We sell drives for industrial robot arms to arm builders, and online to workshops that repair them.
We need an AC servo motor for a robot joint, with a holding brake and a resolver.

1. Volume is 12,000 a year. It is a mid-priced product: cost matters, but a failed joint costs our customer more.
2. It gives 1.2 kW on our 220 V drive: 5.7 N m at 2,000 rpm, peaks of 17 N m, and up to 3,000 rpm. The drive supplies 6 A, and 20 A at peaks.
3. The arm takes a 130 mm square flange with a pilot of 110 h7, 5 mm high. Four M8 screws on a 145 mm circle go in from the motor's side.
4. The reducer takes a 22 h6 shaft standing out 40 mm, with a 6 x 6 x 25 key and an M6 end thread. It loads the shaft with 490 N across at mid-length and 196 N along.
5. There is room for 235 mm behind the flange face and 120 mm above the shaft's centre. The motor weighs 12 kg at most.
6. Without power it holds 9.5 N m, also when worn. It releases on 24 V less 10 %, also when hot.
7. It works in dust and splashed coolant (IP65) at 0 to 40 °C, and reports overheating.
8. The arm's cables end in MIL-DTL-5015 plugs, shell size 20: power with nine contacts, from the front, and signals with 17, from above.
9. Single motors travel by parcel, zeroed and ready to fit. A shock of 50 g in the packing must not cause a return.
10. Brake and bearings can be replaced without disturbing the winding.
11. The maker is an electric motor works. Casting tools may have one slide at most, and there is no soldering on the final assembly line.

## Design

## What the joint asks of the motor

5.7 N m at 2,000 rpm is 1.19 kW. The arm has its own reducer, so the motor drives directly.

The 490 N acts 20 mm ahead of the flange face. With bearings centred at 17 and 164.5 mm behind that face, the front one carries 490 x 184.5 / 147.5 = 613 N and the rear one 123 N. In transit, 50 g on a rotor of about 3 kg makes 1.5 kN.

## Order along the shaft

From the front: seal, fixed bearing, motor, brake, floating bearing, resolver.

| Choice | Taken | Alternative | Why it loses |
|---|---|---|---|
| Brake | ahead of the rear bearing | behind it | the span shrinks by the brake's 39 mm, and the cover must grow from 96 mm to hold a 108 mm brake |
| Housing | extruded | die cast | 142 mm at 1.5° of draft costs 3.7 mm a side; the flats have about 3 mm |
| Stator | twelve wound segments | one-piece ring | the gap between tooth shoes is about 1.4 mm, too narrow for a winding needle that lays 0.8 mm wire |
| Brake disc | two friction faces | one face | 6.7 N m, against 9.5 |

The brake's place has a price: the 52 mm rear bearing must pass through it, so its bore is 53.

## Torque from a 60 mm stack

The rotor is 72 mm across in a 74 mm bore. Rated torque needs a shear of 5.7 / (2π x 0.036² x 0.06) = 11.7 kPa on its surface, moderate for a motor without a fan. I estimate 0.95 N m per ampere. That makes 6 A rated and 18 A at the peak, and a back voltage of 0.95 / √3 x 314 = 172 V at 3,000 rpm, below the 220 V supply.

Two magnet rings sit on a laminated core. With twelve slots and eight poles the cogging repeats every 15°, so the rings' poles are set 7.5° apart. The core grows about 0.03 mm in radius at 100 °C (32 x 12e-6 x 80). Eight narrow lands centre the rings with 0.05 mm of play, and silicone 0.3 mm thick carries them.

## Keeping the stator in a hot housing

The housing is shrunk on with 0.1 mm of interference. Aluminium outgrows steel by 122 x 11e-6 = 0.0013 mm per degree, so the grip is gone after a rise of about 75 K. A 20 mm band of epoxy therefore bonds the stator as well. Less the grooves in the stator's rim, its 6,300 mm² carry 17 N m at 0.04 MPa, and 50 g on the 3.3 kg stator at 0.26 MPa. A spring pin fixes the stator's angle and backs up the bond against turning.

## Shaft and bearings

At the output key, a full circle of 18.5 mm remains beside the keyway. Peak torque gives 16 x 17,000 / (π x 18.5³) = 14 MPa. Bending adds 7 MPa at the shoulder; even tripled for notches, both stay far below C45's fatigue strength of some 250 MPa.

The 6206 in front is fixed, so the output end keeps its place. A retainer with four M3 screws holds its outer ring; 1.5 kN in transit is 370 N a screw. The 6205 behind floats against a wave spring, since housing and shaft differ by about 0.13 mm over the span at 80 K. An O-ring in its seat resists creep.

## A brake that must hold when worn

Six springs give 84.5 N each, 507 N in all. With friction of 0.35 and a mean radius of 37.5 mm, two faces hold 507 x 0.35 x 2 x 0.0375 = 13.3 N m. At 0.28 and with 0.2 mm of wear, the springs have relaxed to 492 N and 10.3 N m remains.

The air gap is 0.2 mm new and 0.4 at the wear limit. Hot and at 21.6 V, I estimate a pull of 1,240 N at the new gap and 530 N at the limit. That saves an adjuster, but leaves only 8 % over the springs at the end of life. Three spacers, faced to suit, set the gap.

## Sealing, plugs and leads

Both shields have O-rings with 0.35 mm of squeeze on a 1.5 mm cord. A lip seal closes the shaft, an O-ring the sensor cover, and gaskets the terminal box and both receptacles. Outside threads are blind.

Both receptacles are wired on the bench. On the line, four keyed plugs and one earth screw connect them. Phase, thermistor and brake sockets look up through one window under the terminal box. Slack in the leads lets box and cover be held aside meanwhile. A steel hood keeps the resolver's leads off the turning lock nut.

## Pieces and how they are made

| Pieces | Material | Process and what it asks |
|---|---|---|
| Front and rear shields, sensor cover, terminal box | aluminium A380 | die cast with draft, about 0.5 mm of stock on machined faces; one slide each for cover and box |
| Housing | aluminium 6063-T6 | extruded to one section, bored, tapped |
| Stator and rotor laminations | M400-50A | stamped 0.5 mm thick, 120 to a stack, bonded |
| End insulators; bobbin | PPS-GF40; PBT-GF30 | injection moulded |
| Slot liners; box gasket | PET; NBR | die cut |
| Connection board | FR4 | four-layer board |
| Shaft | steel C45 | turned, milled, ground |
| Balance rings | aluminium 6061-T6 | turned |
| Brake body; armature and plate | mild steel S235 | turned and milled; blanked and ground |
| Brake hub | sintered steel | pressed with its teeth |
| Friction disc | phenolic lining (bakelite) | moulded, faced |
| Brake springs | spring steel | coiled |
| Spacers | 11SMnPb30 | turned |
| Retainer, clamps, cable guard | steel DC01 | stamped, zinc plated |

Bearings, magnets, wire, resolver, receptacles, plugs, seals and fasteners are bought.

## Assembly and repair

1. Wind the segments, join them into a ring, glue the three thermistors on, solder the board on and varnish.
2. Drop the stator into the hot housing and drive the pin in.
3. Build the rotor, magnetise and balance it. Fit it to the front shield, then guide both into the stator.
4. Screw the brake to the rear shield on the bench, and slide this rear end over the bearing until hub and disc mesh.
5. Fit the resolver, zero it with direct current through two phases, and clamp it.
6. Plug the resolver in and close the cover. Then plug in phases, thermistor and brake, screw the earth lug down and close the box.

For repair, box, cover and resolver come off first. Brake and rear shield then come off together, and the rotor leaves with the front shield. The winding stays in place. The resolver's zero is checked afterwards.

## Check against the brief

1. Volume: casting, stamping and moulding tools suit it. Cost: not costed.
2. Power, torque and speed: to be tested. The current fits on paper; the temperature at 5.7 N m is the open point.
3. Flange: met, 130 mm square with a 110 x 5 pilot, whose h7 must still go on the drawing. Around the M8 screws the housing leaves a radius of 7.0 mm, so 13 mm socket heads fit, but hexagon heads or standard washers do not. The screws go in from the side, ahead of the rear shield, which leaves only 6.5 mm.
4. Shaft loads: met. The front bearing's 0.56 x 613 + 2.3 x 196 = 794 N, against a rating of 19.5 kN, allows 80,000 hours at 3,000 rpm. Shaft interface: open. It stands out 40 mm, but only 34 of them are 22 mm thick; the seal's 28 mm land takes the rest. The buyer must say whether the reducer clears it, or the land must shrink to 22 mm and take a 22 x 47 x 7 seal, since the front bearing leaves no room to move the seal back.
5. Room: met, 211 mm behind the flange and 105 mm above the shaft, without the arm's plugs. Whether these fit in the 32 mm over the signal receptacle and the 67 mm ahead of the power one must be asked of the buyer. Mass: met on estimate. The nominal figure is 10.5 kg, from adding up the pieces; to be weighed.
6. Holding: met on paper, to be tested. The lining is specified for a friction of 0.35 to 0.45; even at 0.28, the worn brake's 10.3 N m is 0.8 over the need. Release: to be tested, above all hot, at 21.6 V and fully worn. If it fails, the largest gap allowed must drop from 0.4 to 0.3 mm, where I estimate 850 N.
7. IP65 and ambient range: to be tested. Overheating: met, at standstill too. A held load can leave one phase without current while the other two carry 6 x √2 x 0.866 = 7.3 A, which is 1.5 times the rated heat, and a single thermistor in the idle phase would miss it. So one coil of each phase has its own 130 °C thermistor. The board joins the three in series, and any one of them trips the drive's input.
8. Plugs: met, with the right shells, contacts and directions.
9. Transit: the retainer and the bond carry 50 g on paper; the packed motor is to be tested.
10. Repair: met.
11. One slide and no soldering on the line: met.

design.py (build123d, millimetres) builds the pieces and their assembly, and ends with product, the parts list, where each made piece names the folder of its shop programs. Its other words: bodies: what moves as one, the first standing still; joins: how the copies of a body hold; joints: a tree, each at 0 in the pose drawn; after: joints that move first; stops: copies that meet at the end of a range; springs: their two ends; cables: drawn only; order: each copy with the way it comes from, and how far; show: about six seconds of the product at work; stands: false if it is held, hung or bolted down; mounted: what a wall, door or bench holds; part_of: the larger machine; in_place: wound, tied or threaded where it sits; yearly: how many are made in a year; spec: the ratings, loads, sizes and flows of such a product; drives: what moves each axis. Part 1 of 3:

FILE: design.py
"""AC servo motor for a robot joint: 130 mm flange, 1.2 kW, holding brake, resolver.

Round pieces are built with z along the shaft, toward the rear, and y up.
Sizes that end in _AT are distances behind the flange face.
"""

import math

from build123d import *


# ---------------------------------------------------------------- general
LEAD_IN = 0.5
STOCK = 0.5  # on cast faces that are machined
DRAFT, CORE_DRAFT = 1.5, 3  # degrees, outside and on cores
CAST_RADIUS = 1.2
PITCH = {3: 0.5, 4: 0.7, 6: 1.0}
CLEARANCE = {3: 3.4, 4: 4.5, 6: 6.6}
SINK = {3: 6.8, 4: 9}  # for ISO 10642 heads
CORD, GROOVE_WIDTH, GROOVE_DEPTH = 1.5, 2.0, 1.15  # O-rings
GASKET, GASKET_FITTED = 1.0, 0.8
BODY_RING_BORE, COVER_RING_BORE = 119, 98
SEAT_PLAY, SEAT_GRIP = 0.01, 0.01  # bearing seats H6 and k5

# ---------------------------------------------------------------- front shield
FLANGE, FLANGE_CORNERS, FLANGE_RADIUS, FLANGE_THICK = 130, 164, 10, 14
AXIS_HEIGHT = FLANGE / 2
PILOT_D, PILOT_HIGH = 110, 5
BOLT_CIRCLE, BOLT_HOLE = 145, 9
RECESS_D, RECESS_FLOOR_AT = 94, 3
NOSE_D, NOSE_AT = 58, -3
NOTCH_WIDE, NOTCH_DEEP = 14, 9
TIE_SCREW = (-38, 57)  # one of four, like a pinwheel
WEB, RIB = 4, 3
FRONT_RIBS, INNER_RIBS = 4, 8
BACK_POCKETS = ((6.5, (30, 59), (43, 59)), (3.2, (15, 61.6), (30, 60)), (3.6, (41, 49.5), (47.5, 43)),
                (3.6, (31, 55.8), (41, 49.5)), (3.2, (-15, 61.6), (-26.5, 60)))  # width and ends
BACK_POCKET_DEEP = 10.5
SPIGOT_LONG, SPIGOT_WALL, SPIGOT_PLAY = 7, 3.5, 0.1
SEAL = (28, 47, 7)  # DIN 3760 lip seal
FRONT_BEARING, FRONT_BEARING_AT = (30, 62, 16), 9  # 6206
FRONT_BEARING_END_AT = FRONT_BEARING_AT + FRONT_BEARING[2]
FRONT_HUB_D, PINCH = 73, 0.2  # the outer ring stands PINCH proud of the hub, so that the retainer clamps it
FRONT_HUB_END_AT = FRONT_BEARING_END_AT - PINCH
RETAINER_D, RETAINER_BORE, RETAINER_THICK = 83, 55, 3
RETAINER_SCREWS, RETAINER_CIRCLE, RETAINER_BOSS_D, RETAINER_THREAD = 4, 70, 7, 8

# ---------------------------------------------------------------- housing
HOUSING_WIDE, HOUSING_LONG = 128, 142
RELIEF_BOSS, RELIEF_PLAIN, RELIEF_FLOOR = 44, 39, 65.5  # corner reliefs for the mounting bolts
BOSS_RADIUS, EDGE_RADIUS, ROOT_RADIUS = 6, 4, 1.5
FLUTE_CENTRE, FLUTE_FIRST, FLUTE_PITCH, FLUTE_WIDE = 3, 17, 5.2, 3.6
FLUTE_DEPTHS = (2.2, 3.5, 4.5)
EXTRUDED_BORE, RELIEF_D, RELIEF_LONG, REAR_REGISTER_LONG = 120, 120.4, 2.5, 12.5
SCREW_RIB_WIDE, SCREW_RIB_R, BOX_THREAD = 8, 56, 6  # two ribs in the bore keep the box's threads blind
ROOF_R = 58  # between the ribs the wall is thick enough for the earth screw
TIE_THREAD = 15
WINDOWS, WINDOW_RADIUS = ((121.5, 17, 23), (132, 16, 14)), 3.2  # middle, length and width: over the board's sockets, and over the brake's
EARTH_AT, EARTH_FACE_D, EARTH_FACE_DEEP = 106, 10, 0.2  # bare spot face for the earth lug
UNDERCUT = (1.5, 0.3)  # width and depth, at the stator's shoulder
HOUSING_R = 61.05  # registers for the shields
REAR_AT = FLANGE_THICK + HOUSING_LONG

# ---------------------------------------------------------------- stator
SLOTS = 12
STATOR_D, STATOR_BORE, STACK_AT = 122, 74, 39
SHEET, SHEETS = 0.5, 120
STACK = SHEET * SHEETS
STACK_MIDDLE, STACK_END_AT = STACK_AT + STACK / 2, STACK_AT + STACK
# The housing is shrunk on at 180 C, and bonded, since it outgrows the core when the motor is hot: a band of toughened class F epoxy on
# the middle of the stator's rim fills a recess in the seat, and the housing's heat cures it. A pin under the box's gasket locks the stator besides.
SHRINK_GRIP = 0.1
EPOXY_WIDE, EPOXY_DEEP, EPOXY_RAMP = 20, 0.1, 1  # the recess in the seat
LOCK_PIN, LOCK_PIN_AT, BACK_SLOT_DEEP = (4, 5, 0.8), 93, 2.5  # ISO 8752: diameter, length, wall; the winder grips each segment by the same slot
TOOTH, SHOE, SHOE_BACK, YOKE_FACE = 13, 18, 39, 52.5
KEY_RIB_R, KEY_RIB_ON = 1, 57.7
WELD_GROOVE = 0.8  # at each seam; the bead stays below the rim
PEG_D, PEG_LONG, PEG_SPOT = 2.4, 2, (4, 56.5)
# Each liner wraps its side of the coil all round, with flaps that overlap, and stands out of the stack by a cuff at both ends:
# 3 mm or more of path from wire to iron, and two layers or more between the phases that share a slot.
LINER, LINER_BEND, LINER_CUFF, LINER_TIP, LINER_LAP, LAP_PLAY, SLOT_PLAY = 0.25, 0.3, 3, 2, 3.5, 0.05, 0.2
CROWN_RADIUS, CHEEK, CHEEK_HIGH = 2, 1.5, (9, 14.5)  # cheeks at the shoe and at the yoke
CROWN_HIGH = LINER_CUFF + CROWN_RADIUS
TAIL_D, TAIL_SPOT = 1.8, (3.5, 41.6)
BOARD_D, BOARD_BORE, BOARD_THICK = 111, 77, 1.6
TONGUE_WIDE, TONGUE_TOP = 23, 57.5  # runs between the housing's ribs, and so clocks the stator under the window
BOARD_AT = STACK_END_AT + CHEEK_HIGH[1]
TAIL_HOLE, PHASE_HOLE, PTC_HOLE = 2.1, 1.4, 0.7
PTC, PTC_COILS, PTC_ON, PTC_PADS = (4, 4, 1.5), (11, 3, 7), 47, ((12.3, 50.3), (14.3, 49.6))  # one coil of each phase; the pads are those of the first

# ---------------------------------------------------------------- inner plugs and sockets
# width, thickness, length, poles, pitch
PHASE_SOCKET, PTC_SOCKET = (15.2, 8.6, 12, 3, 5.08), (5.9, 4.8, 8, 2, 2)
BRAKE_SOCKET, RESOLVER_SOCKET = (7.4, 5.8, 7, 2, 2.5), (13.9, 4.8, 7, 6, 2)
PHASE_SOCKET_Y, PTC_SOCKET_Y, PIN_INSET, PIN_PROUD = -3.7, 8.2, 1.7, 1  # on the board's tongue, mouths up
PLUG_WALL, PLUG_FLOOR, PLUG_PLAY, PLUG_KEY, PLUG_HEAD, BARB = 0.6, 2.5, 0.1, 1, 5, 0.35

# ---------------------------------------------------------------- rotor
SHAFT_D, SHAFT_OUT = 22, 40  # 22 h6
SHOULDER_AT, SEAL_LAND_END_AT = -6, 5
OUTPUT_KEY, OUTPUT_KEY_AT = (6, 6, 25, 3.5), -24  # DIN 6885 A: width, height, length, depth in the shaft
END_THREAD, CENTRE_D = 14, 7  # M6, and the centres in both ends
SHAFT_CLIP = (28.6, 1.5)  # DIN 471 30 x 1.5
COLLAR_D, CORE_SEAT_D = 40, 36
ROTOR_D, MAGNET_BORE, BOND_GAP = 72, 64, 0.04
MAGNET_BOND, CORE_LANDS, LAND_WIDE, LAND_PLAY = 0.3, 8, 2, 0.05
CORE_D = MAGNET_BORE - 2 * MAGNET_BOND
CORE_HOLES, CORE_HOLE_D, CORE_HOLE_CIRCLE = 8, 7, 48
TAB_WIDE, TAB_DEEP = 5, 2.5
POLES = 8
# The rings are radially oriented and go on unmagnetised; one fixture, keyed to the shaft, then gives both their poles.
MAGNET_OFFSET = 180 / math.lcm(SLOTS, POLES)  # half a period of the cogging
BALANCE_D, BALANCE_THICK, BALANCE_GRIP = 70, 5, 0.08  # shrunk on; still tight at 100 C
HUB_SEAT_D, HUB_AT, HUB_LONG, HUB_GRIP = 30, 113.5, 14, 0.03
HUB_LEAD, HUB_LAND = 0.8, 0.3  # lead-in all round the teeth, and the flat that the punch needs beside it
HUB_KEY = (8, 7, 12, 4)  # DIN 6885 A
KEY_GRIP = 0.02  # keyways P9
NECK_D = 29.5
REAR_BEARING, REAR_BEARING_AT = (25, 52, 15), 157  # 6205
SENSOR_SHOULDER_D = 22
RING_THREAD, RING_D, RING_THICK = 15, 25, 5  # KM2, M15 x 1
RING_SLOT = (4, 2)  # width and depth
WASHER_D, WASHER_TIPS, WASHER_THICK, WASHER_TABS, WASHER_KEY = 21, 28, 1, 11, (4, 1.5)  # DIN 5406 MB2
RESOLVER_KEY, RESOLVER_KEY_AT = (4, 4, 12, 2.5), 185.5  # DIN 6885 A
SHAFT_END_AT = 205

# ---------------------------------------------------------------- brake
# The rear bearing passes through the brake, which is screwed to the rear shield on the bench and comes off with it.
# Hot and at 21.6 V the coil has 410 ampere-turns and pulls with 1240 N at the new gap, 850 N at 0.3 and 530 N at 0.4, the limit of wear.
BRAKE_D, BRAKE_BORE, BRAKE_LONG, BRAKE_END_AT = 108, 53, 25, 158
POCKET_IN, POCKET_OUT, POCKET_DEEP = 68, 86, 18.5
BRAKE_PILOT_D, BRAKE_PILOT_DEEP = 60, 2
BRAKE_CIRCLE, MOUNT_CIRCLE = 97, 80  # springs and spacers in the outer pole; screws in the back
SPACER_ANGLES, MOUNT_ANGLES = (30, 150, 270), (0, 120, 240)
BRAKE_THREAD = 11.5
NICHE_D, NICHE_DEEP = 9, 7.5  # four niches take the rear shield's bosses, which clock the brake
LEAD_SLOT = (7.6, 6.2)  # width and depth; open to the pole face, so that the coil drops in with its leads and socket
SPRINGS, SPRING_HOLE = 6, 8
SPRING_D, SPRING_WIRE, SPRING_COILS, SPRING_FREE, SPRING_FITTED = 7.5, 1.2, 7, 22, 15
AIR_GAP = 0.2  # within 0.03: the spacers are faced to suit the measured disc and armature
ARMATURE_THICK = 4.8
DISC_D, DISC_THICK, DISC_STOCK = 88, 5, 0.3
PLATE_BORE, PLATE_THICK, PLATE_EAR = 62, 3.8, 7
SPACER_D, SPACER_BORE, SPACER_EDGE, SPACER_PLAY = 7, 4.2, 0.3, 0.2
SPACER_LONG = DISC_THICK + ARMATURE_THICK + AIR_GAP
TEETH, TEETH_PITCH_D, TEETH_HIGH, TEETH_FLANK, BACKLASH = 28, 56, 1.2, 30, 0.36
BOBBIN_WALL, BOBBIN_LONG, BOBBIN_NOTCH, BOBBIN_FLAT, POTTING = 1.2, 18, 3, 0.5, 0.1
BRAKE_AT = BRAKE_END_AT - BRAKE_LONG
ARMATURE_AT = BRAKE_AT - AIR_GAP - ARMATURE_THICK
DISC_AT = ARMATURE_AT - DISC_THICK
PLATE_AT = DISC_AT - PLATE_THICK

# ---------------------------------------------------------------- rear shield and resolver
REAR_THICK, REAR_PROUD, REAR_EDGE = 8, 0.5, 1.5
COVER_AT = REAR_AT + REAR_THICK
REAR_HUB_D = 60
CREEP_RING_AT = 168.5  # an O-ring in the seat keeps the floating outer ring from creeping
BOSS_D, BOSS_END_AT, EAR_THREAD, BRAKE_HEAD_D, BRAKE_PAD_D = 8.5, 151.2, 8.5, 8, 11
WAVE_GAP, WAVE_BORE, WAVE_STRIP, WAVE_PRELOAD = 1.5, 43, 0.6, 0.3
RESOLVER, RESOLVER_AT = (17, 52, 20), 177  # size 21
RESOLVER_STEP, RESOLVER_NECK_D, RESOLVER_GAP_D, RESOLVER_SOCKET_Z = 10, 47, 33, 15.5
CLAMP_AT = RESOLVER_AT + RESOLVER_STEP
POST_CIRCLE, POST_D, POST_SPREAD, POST_THREAD = 64, 8, 18, 8
CLAMP_ANGLES, GUARD_ANGLE = (0, 180), 90
CLAMP_THICK, CLAMP_REACH, CLAMP_SPAN = 2.5, (24, 39), 29
HEEL_ON, HEEL_D, STRAP_RELIEF = 36.5, 7, (30.8, 10, 0.3)  # each clamp bridges a relief (radius, width, depth) from its heels to the resolver
GUARD_THICK, GUARD_WIDE, GUARD_CORNER, GUARD_RELIEF = 1, 32, 2, 0.8
GUARD_WEB, GUARD_HIGH, GUARD_FOOT = 25, 20, 35
SKIRT_OUT, SKIRT_GAP = 19, 0.5  # three skirts round the lock nut end closer to the resolver's stator than a lead is thick
SKIRT_END = RESOLVER[2] - RESOLVER_STEP + SKIRT_GAP
SKIRT_LONG = GUARD_WIDE + GUARD_WEB - SKIRT_OUT

# ---------------------------------------------------------------- sensor cover
COVER_D, COVER_LONG, COVER_EDGE, COVER_WALL, COVER_DRAFT = 96, 47, 6, 2.5, 1.5
RIM_D, RIM_THICK = 105, 5
COVER_PILOT_D, COVER_PILOT_HIGH = 95, 2.5
EAR_SPOT, EAR_D = (48.5, 26), 10
PEDESTAL, PEDESTAL_TOP, PEDESTAL_RADIUS, PEDESTAL_BLEND = 38, 65.5, 3, 1.5
PEDESTAL_BORE = 32
PEDESTAL_Z = COVER_LONG - PEDESTAL / 2 - 0.6

# ---------------------------------------------------------------- terminal box
BOX_AT, BOX_LONG, BOX_WIDE, BOX_HIGH = 89, 54, 41, 40
BOX_RIDGE, BOX_SLOPE, BOX_BEVEL, BOX_BEVEL_FROM, BOX_BEVEL_FULL, BOX_EDGE = 31, 45, 6, 10, 19, 1.2
BOX_WALL, BOX_FRONT_WALL, BOX_FOOT, BOX_DRAFT, BOX_RADIUS = 2.5, 8, 4, 1, 2
BOX_GASKET, BOX_PAD, BOX_PAD_D = 1.5, 1.2, 7  # four pads set the gasket's squeeze
BOX_SCREWS_X, BOX_SCREWS_Y, SCALLOP_D = (21.5, 50), 16, 8.5
BOX_SOCKET_Z = 20
BOX_BORE = 30  # at its narrow end
BOX_EARTH, BOX_EARTH_D, BOX_EARTH_THREAD = (37, 13, 18), 8, 8.5  # boss for the box's own earth screw, with a bare face
LUG_D, LUG_THICK, LUG_REACH, LUG_BARREL, LUG_TURN = 7.5, 0.8, 9, (4, 4.5), -8
BOX_DENT = (8, 1.5, 16, 0.4)  # place, width, length, depth
BOX_FLOOR = AXIS_HEIGHT + HOUSING_WIDE / 2 + BOX_PAD

# ---------------------------------------------------------------- receptacles
# MIL-DTL-5015 sealed box receptacle MS3102E, shell size 20, thread 1 1/4-18 UNEF
SOCKET_FLANGE, SOCKET_THICK, SOCKET_HOLES = 38, 3, 29.4
SHELL_D, SHELL_BORE, SHELL_LONG, SHELL_LIP = 31.75, 28.5, 18.5, 1.2
BARREL_D, BARREL_LONG, BARREL_HOLE = 28.6, 7, 29.5
SOCKET_THREAD = 5  # blind
INSERT_FACE, CUP_END = 6, 11
POWER_PIN, AUXILIARY_PIN, SIGNAL_PIN = (2.4, 18), (1.6, 18), (1.6, 14.5)  # diameter and tip


def polar(radius, angle):
    return radius * math.cos(math.radians(angle)), radius * math.sin(math.radians(angle))


def spun(point, angle):
    return polar(math.hypot(*point), math.degrees(math.atan2(point[1], point[0])) + angle)


def slope(angle):
    return math.tan(math.radians(angle))


def poles(socket):
    """Where the contacts of an inner socket lie along its width."""
    return [socket[4] * (k - (socket[3] - 1) / 2) for k in range(socket[3])]


def slot_side(y, back):
    """The point at height y that lies back from the slot's middle line."""
    return y * slope(SLOT_ANGLE / 2) - back / math.cos(math.radians(SLOT_ANGLE / 2)), y


TIE_SPOTS = [spun(TIE_SCREW, 90 * k) for k in range(4)]
BOLT_SPOTS = [polar(BOLT_CIRCLE / 2, 45 + 90 * k) for k in range(4)]
EAR_SPOTS = [(i * EAR_SPOT[0], j * EAR_SPOT[1]) for i, j in ((1, 1), (-1, 1), (-1, -1), (1, -1))]
SPACER_SPOTS = [polar(BRAKE_CIRCLE / 2, a) for a in SPACER_ANGLES]
MOUNT_SPOTS = [polar(MOUNT_CIRCLE / 2, a) for a in MOUNT_ANGLES]
SPRING_SPOTS = [polar(BRAKE_CIRCLE / 2, 360 / SPRINGS * k) for k in range(SPRINGS)]
POST_PAIR = [polar(POST_CIRCLE / 2, s * POST_SPREAD) for s in (-1, 1)]
POST_SPOTS = [spun(spot, a) for a in (*CLAMP_ANGLES, GUARD_ANGLE) for spot in POST_PAIR]
RETAINER_SPOTS = [polar(RETAINER_CIRCLE / 2, 180 / INNER_RIBS + 360 / RETAINER_SCREWS * k) for k in range(RETAINER_SCREWS)]
SOCKET_SPOTS = [(i * SOCKET_HOLES / 2, j * SOCKET_HOLES / 2) for i, j in ((1, 1), (-1, 1), (-1, -1), (1, -1))]
BOX_SPOTS = [(x, s * BOX_SCREWS_Y) for x in BOX_SCREWS_X for s in (-1, 1)]
POWER_SPOTS = [polar(8.5, 247.5 + 45 * k) for k in range(3)]  # the phases
AUXILIARY_SPOTS = [polar(8.5, 22.5 + 45 * k) for k in range(5)] + [(0, 0)]  # brake, thermistor, a spare and earth
SIGNAL_SPOTS = [polar(9.5, 15 + 30 * k) for k in range(12)] + [polar(4.3, 90 + 72 * k) for k in range(5)]
SLOT_ANGLE = 360 / SLOTS
TAIL_SPOTS = [[spun((s * TAIL_SPOT[0], TAIL_SPOT[1]), SLOT_ANGLE * k) for s in (1, -1)] for k in range(SLOTS)]
PTC_TURNS = [SLOT_ANGLE * (k - PTC_COILS[0]) for k in PTC_COILS]
COIL_FROM, COIL_TO = SHOE_BACK + LINER, YOKE_FACE - LINER
COIL_BACK = SLOT_PLAY / 2 + 2 * LINER + LAP_PLAY
PHASE_PINS = [(PHASE_SOCKET_Y + y, TONGUE_TOP - PHASE_SOCKET[2] + PIN_INSET) for y in poles(PHASE_SOCKET)]
PTC_PINS = [(PTC_SOCKET_Y + y, TONGUE_TOP - PTC_SOCKET[2] + PIN_INSET) for y in poles(PTC_SOCKET)]
UP = (Align.CENTER, Align.CENTER, Align.MIN)


# ================================================================ sketches and tools that pieces share
def section(*points):
    """Half section for a revolve about z, from (radius, z) or (radius, z, fillet)."""
    with BuildSketch() as sketch:
        Polygon(*[p[:2] for p in points], align=None)
        for p in points:
            if len(p) > 2:
                fillet(sketch.vertices().sort_by_distance((p[0], p[1], 0))[0], p[2])
    return Plane.XZ * sketch.sketch


def ring_section(bore, outside, z0, z1, edge=0.0):
    a, b = bore / 2, outside / 2
    if not edge:
        return section((a, z0), (b, z0), (b, z1), (a, z1))
    return section((a + edge, z0), (b - edge, z0), (b, z0 + edge), (b, z1 - edge), (b - edge, z1), (a + edge, z1), (a, z1 - edge), (a, z0 + edge))


def drill_depth(d, thread):
    """Depth of the tap drill's full diameter under a blind thread."""
    return thread + 3 * PITCH[d]


def tapped_hole(d, thread):
    """A blind tapped hole, from z = 0 down."""
    core, deep = (d - PITCH[d]) / 2, drill_depth(d, thread)
    with BuildPart() as tool:
        revolve(section((0, 0), (d / 2, 0), (d / 2, -thread), (core, -thread), (core, -deep), (0, -deep - core * slope(20))), Axis.Z)
    return tool.part


def cone(d, high, draft):
    """A boss or core pin, d across at z = 0, that narrows by its draft up to z = high."""
    with BuildPart() as tool:
        revolve(section((0, 0), (d / 2, 0), (d / 2 - abs(high) * slope(draft), high), (0, high)), Axis.Z)
    return tool.part


def rib(r0, r1, high, thick=RIB):
    """A radial rib along x that stands on z = 0."""
    top = thick / 2 - abs(high) * slope(DRAFT)
    with BuildPart() as tool:
        with BuildSketch(Plane.YZ.offset(r0)):
            Polygon((-thick / 2, 0), (thick / 2, 0), (top, high), (-top, high), align=None)
        extrude(amount=r1 - r0, dir=(1, 0, 0))
    return tool.part


def body_outline(proud=0.0):
    """The near-square outline of housing and rear shield, with its four corner reliefs."""
    half, boss, plain, floor = HOUSING_WIDE / 2 + 2 * proud, RELIEF_BOSS + proud, RELIEF_PLAIN + proud, RELIEF_FLOOR + proud
    with BuildSketch() as sketch:
        Circle(floor)
        with PolarLocations(0, 4):
            Polygon((plain, 0), (plain, half), (-boss, half), (-boss, 0), align=None)
        Rectangle(2 * half, 2 * half, mode=Mode.INTERSECT)
        corners = (((-boss, half), BOSS_RADIUS), ((plain, half), EDGE_RADIUS),
                   ((-boss, math.sqrt(floor**2 - boss**2)), ROOT_RADIUS), ((plain, math.sqrt(floor**2 - plain**2)), ROOT_RADIUS))
        for corner, radius in corners:
            fillet([sketch.vertices().sort_by_distance((*spun(corner, 90 * k), 0))[0] for k in range(4)], radius)
    return sketch.sketch


def spigot_profile(face, way):
    """Outline of a turned spigot with its O-ring groove, from the shoulder at face to the tip."""
    r, groove = HOUSING_R - SPIGOT_PLAY / 2, HOUSING_R - GROOVE_DEPTH
    a = (SPIGOT_LONG - GROOVE_WIDTH) / 2
    steps = ((r, 0), (r, a), (groove, a), (groove, a + GROOVE_WIDTH), (r, a + GROOVE_WIDTH), (r, SPIGOT_LONG - LEAD_IN), (r - LEAD_IN, SPIGOT_LONG))
    return [(radius, face + way * z) for radius, z in steps]


# ================================================================ front shield
def back_pockets():
    """The pockets at one corner of the flange."""
    with BuildPart() as tool:
        for wide, a, b in BACK_POCKETS:
            with BuildSketch(Plane.XY.offset(FLANGE_THICK + STOCK)):
                SlotCenterPoint([(u + v) / 2 for u, v in zip(a, b)], b, wide)
            extrude(amount=-BACK_POCKET_DEEP, taper=CORE_DRAFT)
    return tool.part


def front_shield_casting():
    back, web = FLANGE_THICK + STOCK, RECESS_FLOOR_AT + WEB
    front, tip, end = -PILOT_HIGH - STOCK, FLANGE_THICK + SPIGOT_LONG + STOCK, FRONT_HUB_END_AT + STOCK
    pilot, spigot = PILOT_D / 2 + STOCK, HOUSING_R + STOCK
    inner, seat, seal = STATOR_D / 2 - SPIGOT_WALL, FRONT_BEARING[1] / 2 - STOCK / 2, SEAL[1] / 2 - STOCK / 2
    out, core, r = slope(DRAFT), slope(CORE_DRAFT), CAST_RADIUS
    with BuildPart() as part:
        with BuildSketch(Plane.XY.offset(back)) as plate:
            Rectangle(FLANGE, FLANGE)
            Circle(FLANGE_CORNERS / 2, mode=Mode.INTERSECT)
            fillet(plate.vertices(), FLANGE_RADIUS)
        extrude(amount=-back - STOCK, taper=1)
        Cylinder(inner + 2, 4 * back, mode=Mode.SUBTRACT)
        # pilot, recessed web, seal nose, bearing hub and spigot
        revolve(section(
            (pilot, front), (pilot + PILOT_HIGH * out, -STOCK), (spigot + 1, -STOCK), (spigot + 1, back), (spigot + SPIGOT_LONG * out, back), (spigot, tip),
            (inner, tip), (inner - tip * out, web - 3, r), (RECESS_D / 2 + WEB + 0.5, web - 3, r), (RECESS_D / 2 + WEB - 0.5, web, r),
            (FRONT_HUB_D / 2 + (end - web) * out, web, r), (FRONT_HUB_D / 2, end),
            (seat, end), (seat - (end - FRONT_BEARING_AT) * out, FRONT_BEARING_AT + STOCK), (seat - 4, FRONT_BEARING_AT + STOCK), (seat - 4.2, web),
            (seal - 2.4, web), (seal - 2.2, NOSE_AT + SEAL[2] - STOCK), (seal - SEAL[2] * core, NOSE_AT + SEAL[2] - STOCK), (seal, NOSE_AT - STOCK),
            (NOSE_D / 2, NOSE_AT - STOCK), (NOSE_D / 2 + 1, RECESS_FLOOR_AT, r), (RECESS_D / 2 - 1, RECESS_FLOOR_AT, r), (RECESS_D / 2, front)), Axis.Z)
        with Locations((0, 0, RECESS_FLOOR_AT + 1)), PolarLocations(0, FRONT_RIBS, 45):
            add(rib(NOSE_D / 2 - 1, RECESS_D / 2 + 1, NOSE_AT + 1 - RECESS_FLOOR_AT - 1))
        with Locations((0, 0, RECESS_FLOOR_AT + 0.5)), PolarLocations(0, INNER_RIBS, 180 / INNER_RIBS):
            add(rib(FRONT_HUB_D / 2 - 1, inner + 1, FLANGE_THICK - RECESS_FLOOR_AT + 2))
        with Locations(*[(x, y, web - 1) for x, y in RETAINER_SPOTS]):
            add(cone(RETAINER_BOSS_D + 2 * (end - web) * out, end - web + 1, DRAFT))
        # notches for the body screws
        with BuildSketch(Plane.XY.offset(-STOCK)):
            with PolarLocations(0, 4), Locations((TIE_SCREW[0], TIE_SCREW[1] + NOTCH_WIDE / 2)):
                SlotCenterToCenter(NOTCH_WIDE, NOTCH_WIDE, rotation=90)
        extrude(amount=NOTCH_DEEP + STOCK, taper=CORE_DRAFT, mode=Mode.SUBTRACT)
        # pockets in the back, which keep the walls even
        with PolarLocations(0, 4):
            add(back_pockets(), mode=Mode.SUBTRACT)
        # cored holes
        with Locations(*[(x, y, -STOCK) for x, y in BOLT_SPOTS]):
            add(cone(BOLT_HOLE - STOCK, back + STOCK, CORE_DRAFT), mode=Mode.SUBTRACT)
        with Locations(*[(x, y, NOTCH_DEEP) for x, y in TIE_SPOTS]):
            add(cone(CLEARANCE[6] - STOCK, back - NOTCH_DEEP, CORE_DRAFT), mode=Mode.SUBTRACT)
        with Locations(*[(x, y, end) for x, y in RETAINER_SPOTS]):
            add(cone(2.4, -7, DRAFT), mode=Mode.SUBTRACT)
    return part.part


FRONT_SEAT_R = (FRONT_BEARING[1] + SEAT_PLAY) / 2
BOSS_REACH = (RETAINER_CIRCLE + RETAINER_BOSS_D) / 2 + 1
FRONT_FACE = [(RECESS_D / 2 - 2, -PILOT_HIGH), (PILOT_D / 2 - LEAD_IN, -PILOT_HIGH), (PILOT_D / 2, LEAD_IN - PILOT_HIGH), (PILOT_D / 2, 0), (FLANGE_CORNERS / 2 + 1, 0)]
SEAL_BORE = [(SEAL[1] / 2 + LEAD_IN, NOSE_AT), (SEAL[1] / 2, NOSE_AT + LEAD_IN), (SEAL[1] / 2, NOSE_AT + SEAL[2]), (SEAL[1] / 2 - 2, NOSE_AT + SEAL[2])]
FRONT_BORE = [(FRONT_SEAT_R + LEAD_IN, FRONT_HUB_END_AT), (FRONT_SEAT_R, FRONT_HUB_END_AT - LEAD_IN), (FRONT_SEAT_R, FRONT_BEARING_AT),
              (FRONT_SEAT_R - 3.5, FRONT_BEARING_AT), (FRONT_SEAT_R - 3.5, FRONT_BEARING_AT - 2.5), (SEAL[1] / 2 - 2, FRONT_BEARING_AT - 2.5)]


def make_front_shield():
    rim, tip = FLANGE_CORNERS / 2 + 1, FLANGE_THICK + SPIGOT_LONG
    with BuildPart() as part:
        add(front_shield_casting())
        # flange face and pilot
        revolve(section(*FRONT_FACE, (rim, -10), (FRONT_FACE[0][0], -10)), Axis.Z, mode=Mode.SUBTRACT)
        # back face and spigot
        revolve(section((rim, FLANGE_THICK), *spigot_profile(FLANGE_THICK, 1), (50, tip), (50, tip + 2), (rim, tip + 2)), Axis.Z, mode=Mode.SUBTRACT)
        # seal bore and bearing seat
        revolve(section((0, -10), (NOSE_D / 2 + 2, -10), (NOSE_D / 2 + 2, NOSE_AT), *SEAL_BORE, *FRONT_BORE[::-1],
                        (BOSS_REACH, FRONT_HUB_END_AT), (BOSS_REACH, FRONT_HUB_END_AT + 2), (0, FRONT_HUB_END_AT + 2)), Axis.Z, mode=Mode.SUBTRACT)
        with Locations(*[(x, y, FRONT_HUB_END_AT) for x, y in RETAINER_SPOTS]):
            add(tapped_hole(3, RETAINER_THREAD), mode=Mode.SUBTRACT)
        with Locations(*BOLT_SPOTS):
            Hole(BOLT_HOLE / 2)
        with Locations(*TIE_SPOTS):
            Hole(CLEARANCE[6] / 2)
    return part.part


def retainer_outline():
    with BuildSketch() as sketch:
        Circle(RETAINER_D / 2)
        Circle(RETAINER_BORE / 2, mode=Mode.SUBTRACT)
    return sketch.sketch


def make_bearing_retainer():
    with BuildPart() as part:
        extrude(retainer_outline(), RETAINER_THICK)
        with Locations(*[(x, y, RETAINER_THICK) for x, y in RETAINER_SPOTS]):
            CounterSinkHole(CLEARANCE[3] / 2, SINK[3] / 2, counter_sink_angle=90)
    return part.part


# ================================================================ housing
def housing_profile():
    with BuildSketch() as sketch:
        add(body_outline())
        for side in (1, -1):
            for band in (1, -1):
                for k, deep in enumerate(FLUTE_DEPTHS):
                    with Locations((side * HOUSING_WIDE / 2, side * FLUTE_CENTRE + band * (FLUTE_FIRST + k * FLUTE_PITCH))):
                        SlotOverall(2 * deep, FLUTE_WIDE, mode=Mode.SUBTRACT)
        with BuildSketch(mode=Mode.SUBTRACT) as bore:
            Circle(EXTRUDED_BORE / 2)
            with Locations((BOX_SCREWS_Y, 0), (-BOX_SCREWS_Y, 0)):
                Rectangle(SCREW_RIB_WIDE, EXTRUDED_BORE, align=(Align.CENTER, Align.MIN), mode=Mode.SUBTRACT)
            with Locations((0, ROOF_R)):
                Rectangle(2 * BOX_SCREWS_Y, EXTRUDED_BORE, align=(Align.CENTER, Align.MIN), mode=Mode.SUBTRACT)
            Circle(SCREW_RIB_R)
            fillet(bore.vertices().filter_by(lambda v: v.Y > 1), 1)
    return sketch.sketch


SEAT_R = (STATOR_D - SHRINK_GRIP) / 2
STATOR_SEAT = [(HOUSING_R + LEAD_IN, FLANGE_THICK), (HOUSING_R, FLANGE_THICK + 2 * LEAD_IN), (HOUSING_R, STACK_AT - 2), (SEAT_R, STACK_AT - 1), (SEAT_R, STACK_END_AT),
               (RELIEF_D / 2, STACK_END_AT), (RELIEF_D / 2, STACK_END_AT + RELIEF_LONG), (SCREW_RIB_R - 0.5, STACK_END_AT + RELIEF_LONG)]
EPOXY_FROM, EPOXY_TO = STACK_MIDDLE - EPOXY_WIDE / 2, STACK_MIDDLE + EPOXY_WIDE / 2
EPOXY_RECESS = [(SEAT_R, EPOXY_FROM - EPOXY_RAMP), (SEAT_R + EPOXY_DEEP, EPOXY_FROM), (SEAT_R + EPOXY_DEEP, EPOXY_TO), (SEAT_R, EPOXY_TO + EPOXY_RAMP)]
SEAT_UNDERCUT = (SEAT_R + UNDERCUT[1], STACK_END_AT - UNDERCUT[0], STACK_END_AT)
REAR_REGISTER = [(HOUSING_R + LEAD_IN, REAR_AT), (HOUSING_R, REAR_AT - 2 * LEAD_IN), (HOUSING_R, REAR_AT - REAR_REGISTER_LONG), (SCREW_RIB_R - 0.5, REAR_AT - REAR_REGISTER_LONG)]


def window_outline():
    """The way to the inner sockets; x is the distance behind the flange face."""
    with BuildSketch() as sketch:
        for at, long, wide in WINDOWS:
            with Locations((at, 0)):
                RectangleRounded(long, wide, WINDOW_RADIUS)
    return sketch.sketch


def earth_face():
    """The flat for the earth lug, which runs out into the window."""
    with BuildSketch() as sketch:
        SlotCenterPoint(((EARTH_AT + WINDOWS[0][0]) / 2, 0), (EARTH_AT, 0), EARTH_FACE_D)
    return sketch.sketch


def make_housing():
    top = Plane((0, HOUSING_WIDE / 2, 0), x_dir=(0, 0, 1), z_dir=(0, 1, 0))
    with BuildPart() as part:
        with BuildSketch(Plane.XY.offset(FLANGE_THICK)):
            add(housing_profile())
        extrude(amount=HOUSING_LONG)
        revolve(section((0, FLANGE_THICK), *STATOR_SEAT, *REAR_REGISTER[::-1], (0, REAR_AT)), Axis.Z, mode=Mode.SUBTRACT)
        revolve(section((0, EPOXY_RECESS[0][1]), *EPOXY_RECESS, (0, EPOXY_RECESS[-1][1])), Axis.Z, mode=Mode.SUBTRACT)
        with Locations((0, 0, SEAT_UNDERCUT[1])):
            Cylinder(SEAT_UNDERCUT[0], UNDERCUT[0], align=UP, mode=Mode.SUBTRACT)
        with Locations(*[Location((x, y, REAR_AT)) for x, y in TIE_SPOTS], *[Location((x, y, FLANGE_THICK), (180, 0, 0)) for x, y in TIE_SPOTS]):
            add(tapped_hole(6, TIE_THREAD), mode=Mode.SUBTRACT)
        # window, earth point, hole for the stator's pin and threads for the terminal box
        extrude(top * window_outline(), -10, mode=Mode.SUBTRACT)
        extrude(top * earth_face(), -EARTH_FACE_DEEP, mode=Mode.SUBTRACT)
        with BuildSketch(top):
            with Locations((EARTH_AT, 0)):
                Circle(4 / 2)
            with Locations((LOCK_PIN_AT, 0)):
                Circle(LOCK_PIN[0] / 2)
        extrude(amount=-10, mode=Mode.SUBTRACT)
        with Locations(*[top.location * Location((BOX_AT + x, y)) for x, y in BOX_SPOTS]):
            add(tapped_hole(4, BOX_THREAD), mode=Mode.SUBTRACT)
    return part.part


# ================================================================ rear shield
REAR_SEAT_R = REAR_BEARING[1] / 2 + SEAT_PLAY
REAR_SEAT_END_AT = REAR_BEARING_AT + REAR_BEARING[2] + WAVE_GAP
REAR_HUB_AT = BRAKE_END_AT - BRAKE_PILOT_DEEP + LEAD_IN
PARTITION_R = WAVE_BORE / 2 - 1


def rear_shield_casting():
    face, back, web = REAR_AT - STOCK, COVER_AT + STOCK, COVER_AT - WEB
    tip, start, end = REAR_AT - SPIGOT_LONG - STOCK, REAR_HUB_AT - STOCK, CLAMP_AT + STOCK
    spigot, inner, seat, hub = HOUSING_R + STOCK, STATOR_D / 2 - SPIGOT_WALL, REAR_SEAT_R - STOCK / 2, REAR_HUB_D / 2
    out, core, r = slope(DRAFT), slope(CORE_DRAFT), CAST_RADIUS
    with BuildPart() as part:
        with BuildSketch(Plane.XY.offset(face)):
            add(body_outline(REAR_PROUD))
        extrude(amount=back - face, taper=DRAFT)
        fillet(part.faces().sort_by(Axis.Z)[-1].edges(), REAR_EDGE)
        with Locations((0, 0, REAR_AT)):
            Cylinder(inner + 1, 4 * REAR_THICK, mode=Mode.SUBTRACT)
        # spigot, web, and the hub with the seats of bearing and resolver
        revolve(section(
            (spigot, tip), (spigot + SPIGOT_LONG * out, face), (spigot + 1, face), (spigot + 1, back), (hub + (end - back) * out, back, r), (hub, end),
            (seat, end), (seat - RESOLVER_STEP * core, RESOLVER_AT + STOCK), (PARTITION_R - STOCK, RESOLVER_AT + STOCK), (PARTITION_R - STOCK - 0.3, REAR_SEAT_END_AT - STOCK),
            (seat - (REAR_SEAT_END_AT - start) * out, REAR_SEAT_END_AT - STOCK), (seat, start), (hub + STOCK, start), (hub + STOCK + 0.3, web, r),
            (inner - (web - tip) * core, web, r), (inner, tip)), Axis.Z)
        # three arcs that centre the cover, between the brake's screws
        for angle in MOUNT_ANGLES:
            arc = section((COVER_PILOT_D / 2 - 2.5, back - 1), (COVER_PILOT_D / 2 + STOCK + 0.2, back - 1), (COVER_PILOT_D / 2 + STOCK, back + COVER_PILOT_HIGH), (COVER_PILOT_D / 2 - 2.2, back + COVER_PILOT_HIGH))
            revolve(arc.rotate(Axis.Z, angle + 12), Axis.Z, 96)
        # pads and ribs under the brake, and bosses for the cover's screws
        with Locations(*[(x, y, web + 1) for x, y in MOUNT_SPOTS]):
            add(cone(BRAKE_PAD_D, BRAKE_END_AT - STOCK - web - 1, CORE_DRAFT))
        for angle in MOUNT_ANGLES:
            with Locations(Location((0, 0, web + 1), (0, 0, angle))):
                add(rib(hub - 1, inner + 1, BRAKE_END_AT + 0.4 - web - 1))
        with Locations(*[(x, y, web + 1) for x, y in EAR_SPOTS]):
            add(cone(BOSS_D, BOSS_END_AT - web - 1, DRAFT))
        with Locations(*[(x, y, back - 1) for x, y in POST_SPOTS]):
            add(cone(POST_D, end - back + 1, DRAFT))
        with Locations(*[(*polar(HEEL_ON, a + s * POST_SPREAD), back - 1) for a in CLAMP_ANGLES for s in (-1, 1)]):
            add(cone(HEEL_D, end - back + 1, DRAFT))
        # cored holes
        with Locations(*[(x, y, back) for x, y in TIE_SPOTS]):
            add(cone(CLEARANCE[6] - STOCK, face - back, CORE_DRAFT), mode=Mode.SUBTRACT)
        with Locations(*[(x, y, back) for x, y in EAR_SPOTS]):
            add(cone(3.1, -9, DRAFT), mode=Mode.SUBTRACT)
        with Locations(*[(x, y, back) for x, y in MOUNT_SPOTS]):
            add(cone(CLEARANCE[4] - 0.2, face - back, CORE_DRAFT), mode=Mode.SUBTRACT)
    return part.part


REAR_BORE = [(REAR_SEAT_R + LEAD_IN, REAR_HUB_AT), (REAR_SEAT_R, REAR_HUB_AT + LEAD_IN), (REAR_SEAT_R, REAR_SEAT_END_AT), (PARTITION_R, REAR_SEAT_END_AT)]
RESOLVER_BORE = [(REAR_SEAT_R + LEAD_IN, CLAMP_AT), (REAR_SEAT_R, CLAMP_AT - LEAD_IN), (REAR_SEAT_R, RESOLVER_AT), (PARTITION_R, RESOLVER_AT)]
BRAKE_SEAT = [(REAR_HUB_D / 2 - LEAD_IN, REAR_HUB_AT), (REAR_HUB_D / 2, REAR_HUB_AT + LEAD_IN), (REAR_HUB_D / 2, BRAKE_END_AT), ((MOUNT_CIRCLE + BRAKE_PAD_D) / 2 + 0.5, BRAKE_END_AT)]
COVER_SEAT = [(COVER_PILOT_D / 2 - LEAD_IN, COVER_AT + COVER_PILOT_HIGH), (COVER_PILOT_D / 2, COVER_AT + COVER_PILOT_HIGH - LEAD_IN), (COVER_PILOT_D / 2, COVER_AT), (FLANGE_CORNERS / 2 - 4, COVER_AT)]
CREEP_GROOVE = (REAR_SEAT_R + GROOVE_DEPTH, CREEP_RING_AT - GROOVE_WIDTH / 2, CREEP_RING_AT + GROOVE_WIDTH / 2)


def make_rear_shield():
    rim, tip, pads = COVER_SEAT[-1][0], REAR_AT - SPIGOT_LONG, BRAKE_SEAT[-1][0]
    with BuildPart() as part:
        add(rear_shield_casting())
        # inner side: spigot, brake seat and bearing seat; outer side: resolver seat and cover seat
        revolve(section((0, tip - 2), (rim, tip - 2), (rim, REAR_AT), *spigot_profile(REAR_AT, -1), (pads, tip), *BRAKE_SEAT[::-1], *REAR_BORE,
                        *RESOLVER_BORE[::-1], (42, CLAMP_AT), (42, COVER_SEAT[0][1]), *COVER_SEAT, (rim, CLAMP_AT + 2), (0, CLAMP_AT + 2)), Axis.Z, mode=Mode.SUBTRACT)
        with Locations((0, 0, CREEP_RING_AT)):
            Cylinder(CREEP_GROOVE[0], GROOVE_WIDTH, mode=Mode.SUBTRACT)
        with Locations(*TIE_SPOTS):
            Hole(CLEARANCE[6] / 2, 2 * COVER_AT)
        with Locations(*[(x, y, COVER_AT + 1) for x, y in MOUNT_SPOTS]):
            CounterBoreHole(CLEARANCE[4] / 2, BRAKE_HEAD_D / 2, 1, 2 * REAR_THICK)
        with Locations(*[(x, y, COVER_AT) for x, y in EAR_SPOTS]):
            add(tapped_hole(4, EAR_THREAD), mode=Mode.SUBTRACT)
        with BuildSketch(Plane.XY.offset(CLAMP_AT)):
            for angle in CLAMP_ANGLES:
                SlotArc(Edge.make_circle(STRAP_RELIEF[0], start_angle=angle - CLAMP_SPAN, end_angle=angle + CLAMP_SPAN), STRAP_RELIEF[1])
        extrude(amount=-STRAP_RELIEF[2], mode=Mode.SUBTRACT)
        with Locations(*[(x, y, CLAMP_AT) for x, y in POST_SPOTS]):
            add(tapped_hole(3, POST_THREAD), mode=Mode.SUBTRACT)
    return part.part


# ================================================================ sensor cover (z = 0 at its mouth)
PEDESTAL_FACE = Plane((0, PEDESTAL_TOP, PEDESTAL_Z), x_dir=(0, 0, 1), z_dir=(0, 1, 0))


def cover_room():
    r, end, mouth = COVER_D / 2 - COVER_WALL, COVER_LONG - COVER_WALL, COVER_PILOT_D / 2 - STOCK / 2
    with BuildPart() as part:
        revolve(section((0, -STOCK), (mouth, -STOCK), (mouth - 0.2, COVER_PILOT_HIGH), (r, COVER_PILOT_HIGH),
                        (r - end * slope(COVER_DRAFT), end, COVER_EDGE - COVER_WALL), (0, end)), Axis.Z)
    return part.part


def pedestal_core():
    with BuildPart() as part:
        with Locations(PEDESTAL_FACE.offset(STOCK).location):
            add(cone(PEDESTAL_BORE, -PEDESTAL_TOP / 2, COVER_DRAFT))
    return part.part


def sensor_cover_casting():
    r, deep = COVER_D / 2, PEDESTAL_TOP - COVER_D / 2 + 13
    with BuildPart() as part:
        revolve(section((0, 0), (r, 0), (r, RIM_THICK), (r - (COVER_LONG - RIM_THICK) * slope(COVER_DRAFT), COVER_LONG, COVER_EDGE), (0, COVER_LONG)), Axis.Z)
        with BuildSketch(PEDESTAL_FACE.offset(STOCK)):
            RectangleRounded(PEDESTAL, PEDESTAL, PEDESTAL_RADIUS)
        extrude(amount=-deep, taper=-BOX_DRAFT)
        fillet(part.edges(Select.NEW), PEDESTAL_BLEND)
        with BuildSketch(Plane.XY.offset(-STOCK)) as rim:
            Circle(RIM_D / 2)
            with Locations(*EAR_SPOTS):
                Circle(EAR_D / 2)
            fillet(rim.vertices().filter_by(lambda v: abs(math.hypot(v.X, v.Y) - RIM_D / 2) < 0.01 and abs(v.Y) > 1), 2)
        extrude(amount=RIM_THICK + STOCK, taper=COVER_DRAFT)
        add(cover_room(), mode=Mode.SUBTRACT)
        add(pedestal_core(), mode=Mode.SUBTRACT)
    return part.part


def make_sensor_cover():
    with BuildPart() as part:
        add(sensor_cover_casting())
        split(bisect_by=Plane.XY, keep=Keep.TOP)
        split(bisect_by=PEDESTAL_FACE, keep=Keep.BOTTOM)
        Cylinder(COVER_PILOT_D / 2 + 0.05, COVER_PILOT_HIGH + 0.5, align=UP, mode=Mode.SUBTRACT)
        revolve(ring_section(COVER_RING_BORE, COVER_RING_BORE + 2 * GROOVE_WIDTH, 0, GROOVE_DEPTH), Axis.Z, mode=Mode.SUBTRACT)
        with Locations(*EAR_SPOTS):
            Hole(CLEARANCE[4] / 2, RIM_THICK + 1)
        with Locations(*[PEDESTAL_FACE.location * Location(spot) for spot in SOCKET_SPOTS]):
            add(tapped_hole(3, SOCKET_THREAD), mode=Mode.SUBTRACT)
    return part.part


# ================================================================ terminal box (x to the rear from its front face, z up from its foot)
BOX_FACE = Plane((0, 0, BOX_SOCKET_Z), x_dir=(0, -1, 0), z_dir=(-1, 0, 0))


def box_form(wall=0.0):
    """The outside of the box or, a wall further in, its room."""
    front = BOX_FRONT_WALL if wall else -STOCK - BOX_HIGH * slope(BOX_DRAFT)
    half = BOX_WIDE / 2 - BOX_HIGH * slope(BOX_DRAFT)
    back = Vector(math.sin(math.radians(BOX_SLOPE)), 0, math.cos(math.radians(BOX_SLOPE)))

    def plane(point, normal):
        return Plane(point, z_dir=normal).offset(-wall)

    with BuildPart() as part:
        with BuildSketch():
            with Locations(((front + BOX_LONG - wall) / 2, 0)):
                RectangleRounded(BOX_LONG - wall - front, BOX_WIDE - 2 * wall, BOX_RADIUS)
        extrude(amount=BOX_HIGH - wall, taper=DRAFT if wall else BOX_DRAFT)
        split(bisect_by=plane((BOX_RIDGE, 0, BOX_HIGH), back), keep=Keep.BOTTOM)
        for s in (-1, 1):
            # bevels along the slope and along the top, which run out toward the front
            edge = (BOX_RIDGE, s * (half - BOX_BEVEL), BOX_HIGH)
            split(bisect_by=plane(edge, back + Vector(0, s * 1.2, 0)), keep=Keep.BOTTOM)
            with BuildPart(mode=Mode.SUBTRACT):
                with Locations((BOX_LONG / 2, s * half, BOX_HIGH)):
                    Box(BOX_LONG, BOX_WIDE, BOX_HIGH)
                split(bisect_by=plane(edge, (0, s, 1)), keep=Keep.TOP)
                split(bisect_by=plane((BOX_BEVEL_FROM, s * half, BOX_HIGH), (BOX_BEVEL / (BOX_BEVEL_FULL - BOX_BEVEL_FROM), s, 1)), keep=Keep.TOP)
        if not wall:
            fillet(part.edges().filter_by(lambda edge: edge.bounding_box().min.Z > BOX_FOOT), BOX_EDGE)
        # scallops over the four screws; the rear ones open to the corners
        for x, y in BOX_SPOTS:
            way = math.copysign(1, y)
            with BuildSketch(Plane.XY.offset(0 if wall else BOX_FOOT)):
                size = SCALLOP_D + 2 * wall * 0.8
                reach = 20 if x > BOX_RIDGE else 0
                with Locations((x + reach / 2, y + way * 10)):
                    RectangleRounded(size + reach, size + 20, size / 2 - 0.1)
            extrude(amount=BOX_HIGH + 2, taper=-DRAFT, mode=Mode.SUBTRACT)
    return part.part


def box_socket_core():
    with BuildPart() as part:
        with Locations(BOX_FACE.offset(2).location):
            add(cone(BOX_BORE + 2 * (BOX_FRONT_WALL + 2) * slope(CORE_DRAFT), -BOX_FRONT_WALL - 3, CORE_DRAFT))
        with Locations(*[BOX_FACE.offset(2).location * Location(spot) for spot in SOCKET_SPOTS]):
            add(cone(2.4, -SOCKET_THREAD - 2, DRAFT))
    return part.part


def box_room():
    """The inside of the box, with the earth boss that hangs from its roof along the side wall."""
    x, y, z = BOX_EARTH
    with BuildPart() as part:
        add(box_form(BOX_WALL))
        with BuildSketch(Plane.XY.offset(z - STOCK)):
            SlotCenterPoint((x, y + BOX_WALL), (x, y), BOX_EARTH_D - STOCK)
        extrude(amount=BOX_HIGH - z, taper=-DRAFT, mode=Mode.SUBTRACT)
        with Locations((x, y, z - STOCK)):
            add(cone(3.1, BOX_EARTH_THREAD + 1, DRAFT))
    return part.part

def terminal_box_casting():
    with BuildPart() as part:
        add(box_form())
        add(box_room(), mode=Mode.SUBTRACT)
        add(box_socket_core(), mode=Mode.SUBTRACT)
        with Locations(*BOX_SPOTS):
            add(cone(BOX_PAD_D, -BOX_PAD - STOCK, CORE_DRAFT))
        with BuildSketch(Plane.XY.offset(BOX_HIGH)):
            with Locations((BOX_DENT[0], 0)):
                SlotOverall(BOX_DENT[2], BOX_DENT[1], rotation=90)
        extrude(amount=-BOX_DENT[3], taper=20, mode=Mode.SUBTRACT)
    return part.part


def make_terminal_box():
    with BuildPart() as part:
        add(terminal_box_casting())
        split(bisect_by=Plane.XY.offset(-BOX_PAD), keep=Keep.TOP)
        split(bisect_by=BOX_FACE, keep=Keep.BOTTOM)
        with Locations(*BOX_SPOTS):
            Hole(CLEARANCE[4] / 2, BOX_FOOT + 1)
        with Locations(*[BOX_FACE.location * Location(spot) for spot in SOCKET_SPOTS]):
            add(tapped_hole(3, SOCKET_THREAD), mode=Mode.SUBTRACT)
        with Locations(Location(BOX_EARTH, (180, 0, 0))):
            Cylinder(BOX_EARTH_D / 2, 2 * STOCK, align=UP, mode=Mode.SUBTRACT)
            add(tapped_hole(4, BOX_EARTH_THREAD), mode=Mode.SUBTRACT)
    return part.part


def box_gasket_outline():
    with BuildSketch() as sketch:
        with Locations((BOX_LONG / 2, 0)):
            RectangleRounded(BOX_LONG, BOX_WIDE, BOX_RADIUS)
        for x, y in BOX_SPOTS:
            reach = 10 if x > BOX_RIDGE else 0
            with Locations((x + reach / 2, y + math.copysign(5, y))):
                RectangleRounded(BOX_PAD_D + 0.6 + reach, BOX_PAD_D + 10.6, BOX_PAD_D / 2, mode=Mode.SUBTRACT)
        for opening in (window_outline(), earth_face()):
            add(Pos(-BOX_AT, 0) * opening, mode=Mode.SUBTRACT)
    return sketch.sketch


def make_box_gasket():
    with BuildPart() as part:
        extrude(box_gasket_outline(), BOX_GASKET)
    return part.part


# ================================================================ shaft
BALANCE_AT = STACK_AT - BALANCE_THICK
WASHER_AT = RESOLVER_AT + RESOLVER[2]
RING_AT = WASHER_AT + WASHER_THICK
SHAFT_CLIP_AT = FRONT_BEARING_AT - SHAFT_CLIP[1]
# diameter, from, to
SHAFT_STEPS = [
    (SHAFT_D, -SHAFT_OUT, SHOULDER_AT),
    (SEAL[0], SHOULDER_AT, SEAL_LAND_END_AT),
    (FRONT_BEARING[0] + SEAT_GRIP, SEAL_LAND_END_AT, FRONT_BEARING_END_AT),
    (COLLAR_D, FRONT_BEARING_END_AT, BALANCE_AT),
    (CORE_SEAT_D, BALANCE_AT, HUB_AT),
    (HUB_SEAT_D + HUB_GRIP, HUB_AT, HUB_AT + HUB_LONG + 1),
    (NECK_D, HUB_AT + HUB_LONG + 1, REAR_BEARING_AT),
    (REAR_BEARING[0] + SEAT_GRIP, REAR_BEARING_AT, REAR_SEAT_END_AT),
    (SENSOR_SHOULDER_D, REAR_SEAT_END_AT, RESOLVER_AT),
    (RESOLVER[0] - 0.02, RESOLVER_AT, WASHER_AT - 3),
    (RING_THREAD, WASHER_AT - 3, SHAFT_END_AT),
]
# diameter, from, width: the circlip's groove and the thread's relief
SHAFT_GROOVES = [(SHAFT_CLIP[0], SHAFT_CLIP_AT - 0.1, SHAFT_CLIP[1] + 0.1), (RING_THREAD - 1.6, WASHER_AT - 3, 2)]
# width, depth, diameter, middle, length
KEYWAYS = [
    (OUTPUT_KEY[0], OUTPUT_KEY[3], SHAFT_D, OUTPUT_KEY_AT, OUTPUT_KEY[2]),
    (TAB_WIDE, TAB_DEEP, CORE_SEAT_D, (BALANCE_AT + 2 + HUB_AT + 3) / 2, HUB_AT + 3 - BALANCE_AT - 2),
    (HUB_KEY[0], HUB_KEY[3], HUB_SEAT_D, HUB_AT + HUB_LONG / 2, HUB_KEY[2]),
    (RESOLVER_KEY[0], RESOLVER_KEY[3], RESOLVER[0], RESOLVER_KEY_AT, RESOLVER_KEY[2]),
    (WASHER_KEY[0], WASHER_KEY[1] + 0.2, RING_THREAD, SHAFT_END_AT - 1.5, 2 * (SHAFT_END_AT - WASHER_AT) + 1),
]


def shaft_outline(stock=(0,) * len(SHAFT_STEPS)):
    """(radius, z) along the steps, with a lead-in on each free corner; stock is what each step keeps for grinding."""
    points, radii = [], [0, *(d / 2 + more for (d, _, _), more in zip(SHAFT_STEPS, stock)), 0]
    for k, (_, z0, z1) in enumerate(SHAFT_STEPS):
        r = radii[k + 1]
        a, b = (LEAD_IN + stock[k] if step > 2.5 * LEAD_IN else max(step, 0) for step in (r - radii[k], r - radii[k + 2]))
        points += [(r - a, z0), (r, z0 + a)] if a else [(r, z0)]
        points += [(r, z1 - b), (r - b, z1)] if b else [(r, z1)]
    return [p for p, q in zip(points, [None, *points]) if q is None or math.dist(p, q) > 1e-6]


def make_shaft():
    with BuildPart() as part:
        revolve(section((0, -SHAFT_OUT), *shaft_outline(), (0, SHAFT_END_AT)), Axis.Z)
        for d, z, wide in SHAFT_GROOVES:
            revolve(ring_section(d, d + 4, z, z + wide), Axis.Z, mode=Mode.SUBTRACT)
        for wide, deep, d, z, long in KEYWAYS:
            with BuildSketch(Plane((d / 2 - deep, 0, z), x_dir=(0, 0, 1), z_dir=(1, 0, 0))):
                SlotOverall(long, wide)
            extrude(amount=deep + 1, mode=Mode.SUBTRACT)
        with Locations(Location((0, 0, -SHAFT_OUT), (180, 0, 0))):
            add(tapped_hole(6, END_THREAD), mode=Mode.SUBTRACT)
        with Locations(Location((0, 0, -SHAFT_OUT)), Location((0, 0, SHAFT_END_AT), (180, 0, 0))):  # centres
            Cone(CENTRE_D / 2, 0, CENTRE_D / 2, align=UP, mode=Mode.SUBTRACT)
    return part.part


# ================================================================ stator (the tooth points down y)
def segment_outline():
    side = 90 - SLOT_ANGLE / 2
    with BuildSketch() as sketch:
        Polygon((0, 0), polar(STATOR_D, side), polar(STATOR_D, 180 - side), align=None)
        Circle(STATOR_D / 2, mode=Mode.INTERSECT)
        Circle(STATOR_BORE / 2, mode=Mode.SUBTRACT)
        for s in (-1, 1):
            Polygon((s * TOOTH / 2, YOKE_FACE), (s * TOOTH / 2, SHOE_BACK), (s * SHOE / 2, SHOE_BACK), (s * SHOE / 2, 0), (s * 20, 0), (s * 20, YOKE_FACE), align=None, mode=Mode.SUBTRACT)
        fillet(sketch.vertices().filter_by(lambda v: abs(abs(v.X) - TOOTH / 2) < 0.01), LINER_BEND + LINER)
        fillet(sketch.vertices().filter_by(lambda v: abs(abs(v.X) - SHOE / 2) < 0.01), 0.3)
        with Locations(polar(KEY_RIB_ON, 180 - side)):
            Circle(KEY_RIB_R)
        with Locations(polar(KEY_RIB_ON, side)):
            Circle(KEY_RIB_R + 0.03, mode=Mode.SUBTRACT)
        with Locations(polar(STATOR_D / 2, side), polar(STATOR_D / 2, 180 - side)):
            Circle(WELD_GROOVE, mode=Mode.SUBTRACT)
        with Locations((0, STATOR_D / 2)):
            RectangleRounded(LOCK_PIN[0], 2 * BACK_SLOT_DEEP, 0.4, mode=Mode.SUBTRACT)
        with Locations(*[(s * PEG_SPOT[0], PEG_SPOT[1]) for s in (-1, 1)]):
            Circle(PEG_D / 2 + 0.05, mode=Mode.SUBTRACT)
    return sketch.sketch


def make_stator_lamination():
    with BuildPart() as part:
        extrude(segment_outline(), SHEET)
    return part.part


def liner_line(out=0.0):
    """The liner's inner face or, out further, its outer one: long flap, yoke, tooth, shoe, short flap."""
    x, low, high = TOOTH / 2 + LINER - out, COIL_FROM - out, COIL_TO + out
    over, under = SLOT_PLAY / 2 + LINER - out, COIL_BACK - out
    long_end, short_end = (spun((-back, SHOE_BACK + LINER_TIP + lap), -SLOT_ANGLE / 2) for back, lap in ((over, 0), (under, LINER_LAP)))
    return [long_end, slot_side(high, over), (x, high), (x, low), slot_side(low, under), short_end]


def make_slot_liner():  # drawn with its flaps as they are folded over the wound coil
    inside, outside = liner_line(), liner_line(LINER)
    with BuildPart() as part:
        with BuildSketch() as sketch:
            Polygon(*inside, *outside[::-1], align=None)
            for line, radius in ((inside, LINER_BEND), (outside, LINER_BEND + LINER)):
                fillet([sketch.vertices().sort_by_distance((*fold, 0))[0] for fold in line[1:-1]], radius)
        extrude(amount=STACK / 2 + LINER_CUFF, both=True, dir=(0, 0, 1))
    return part.part
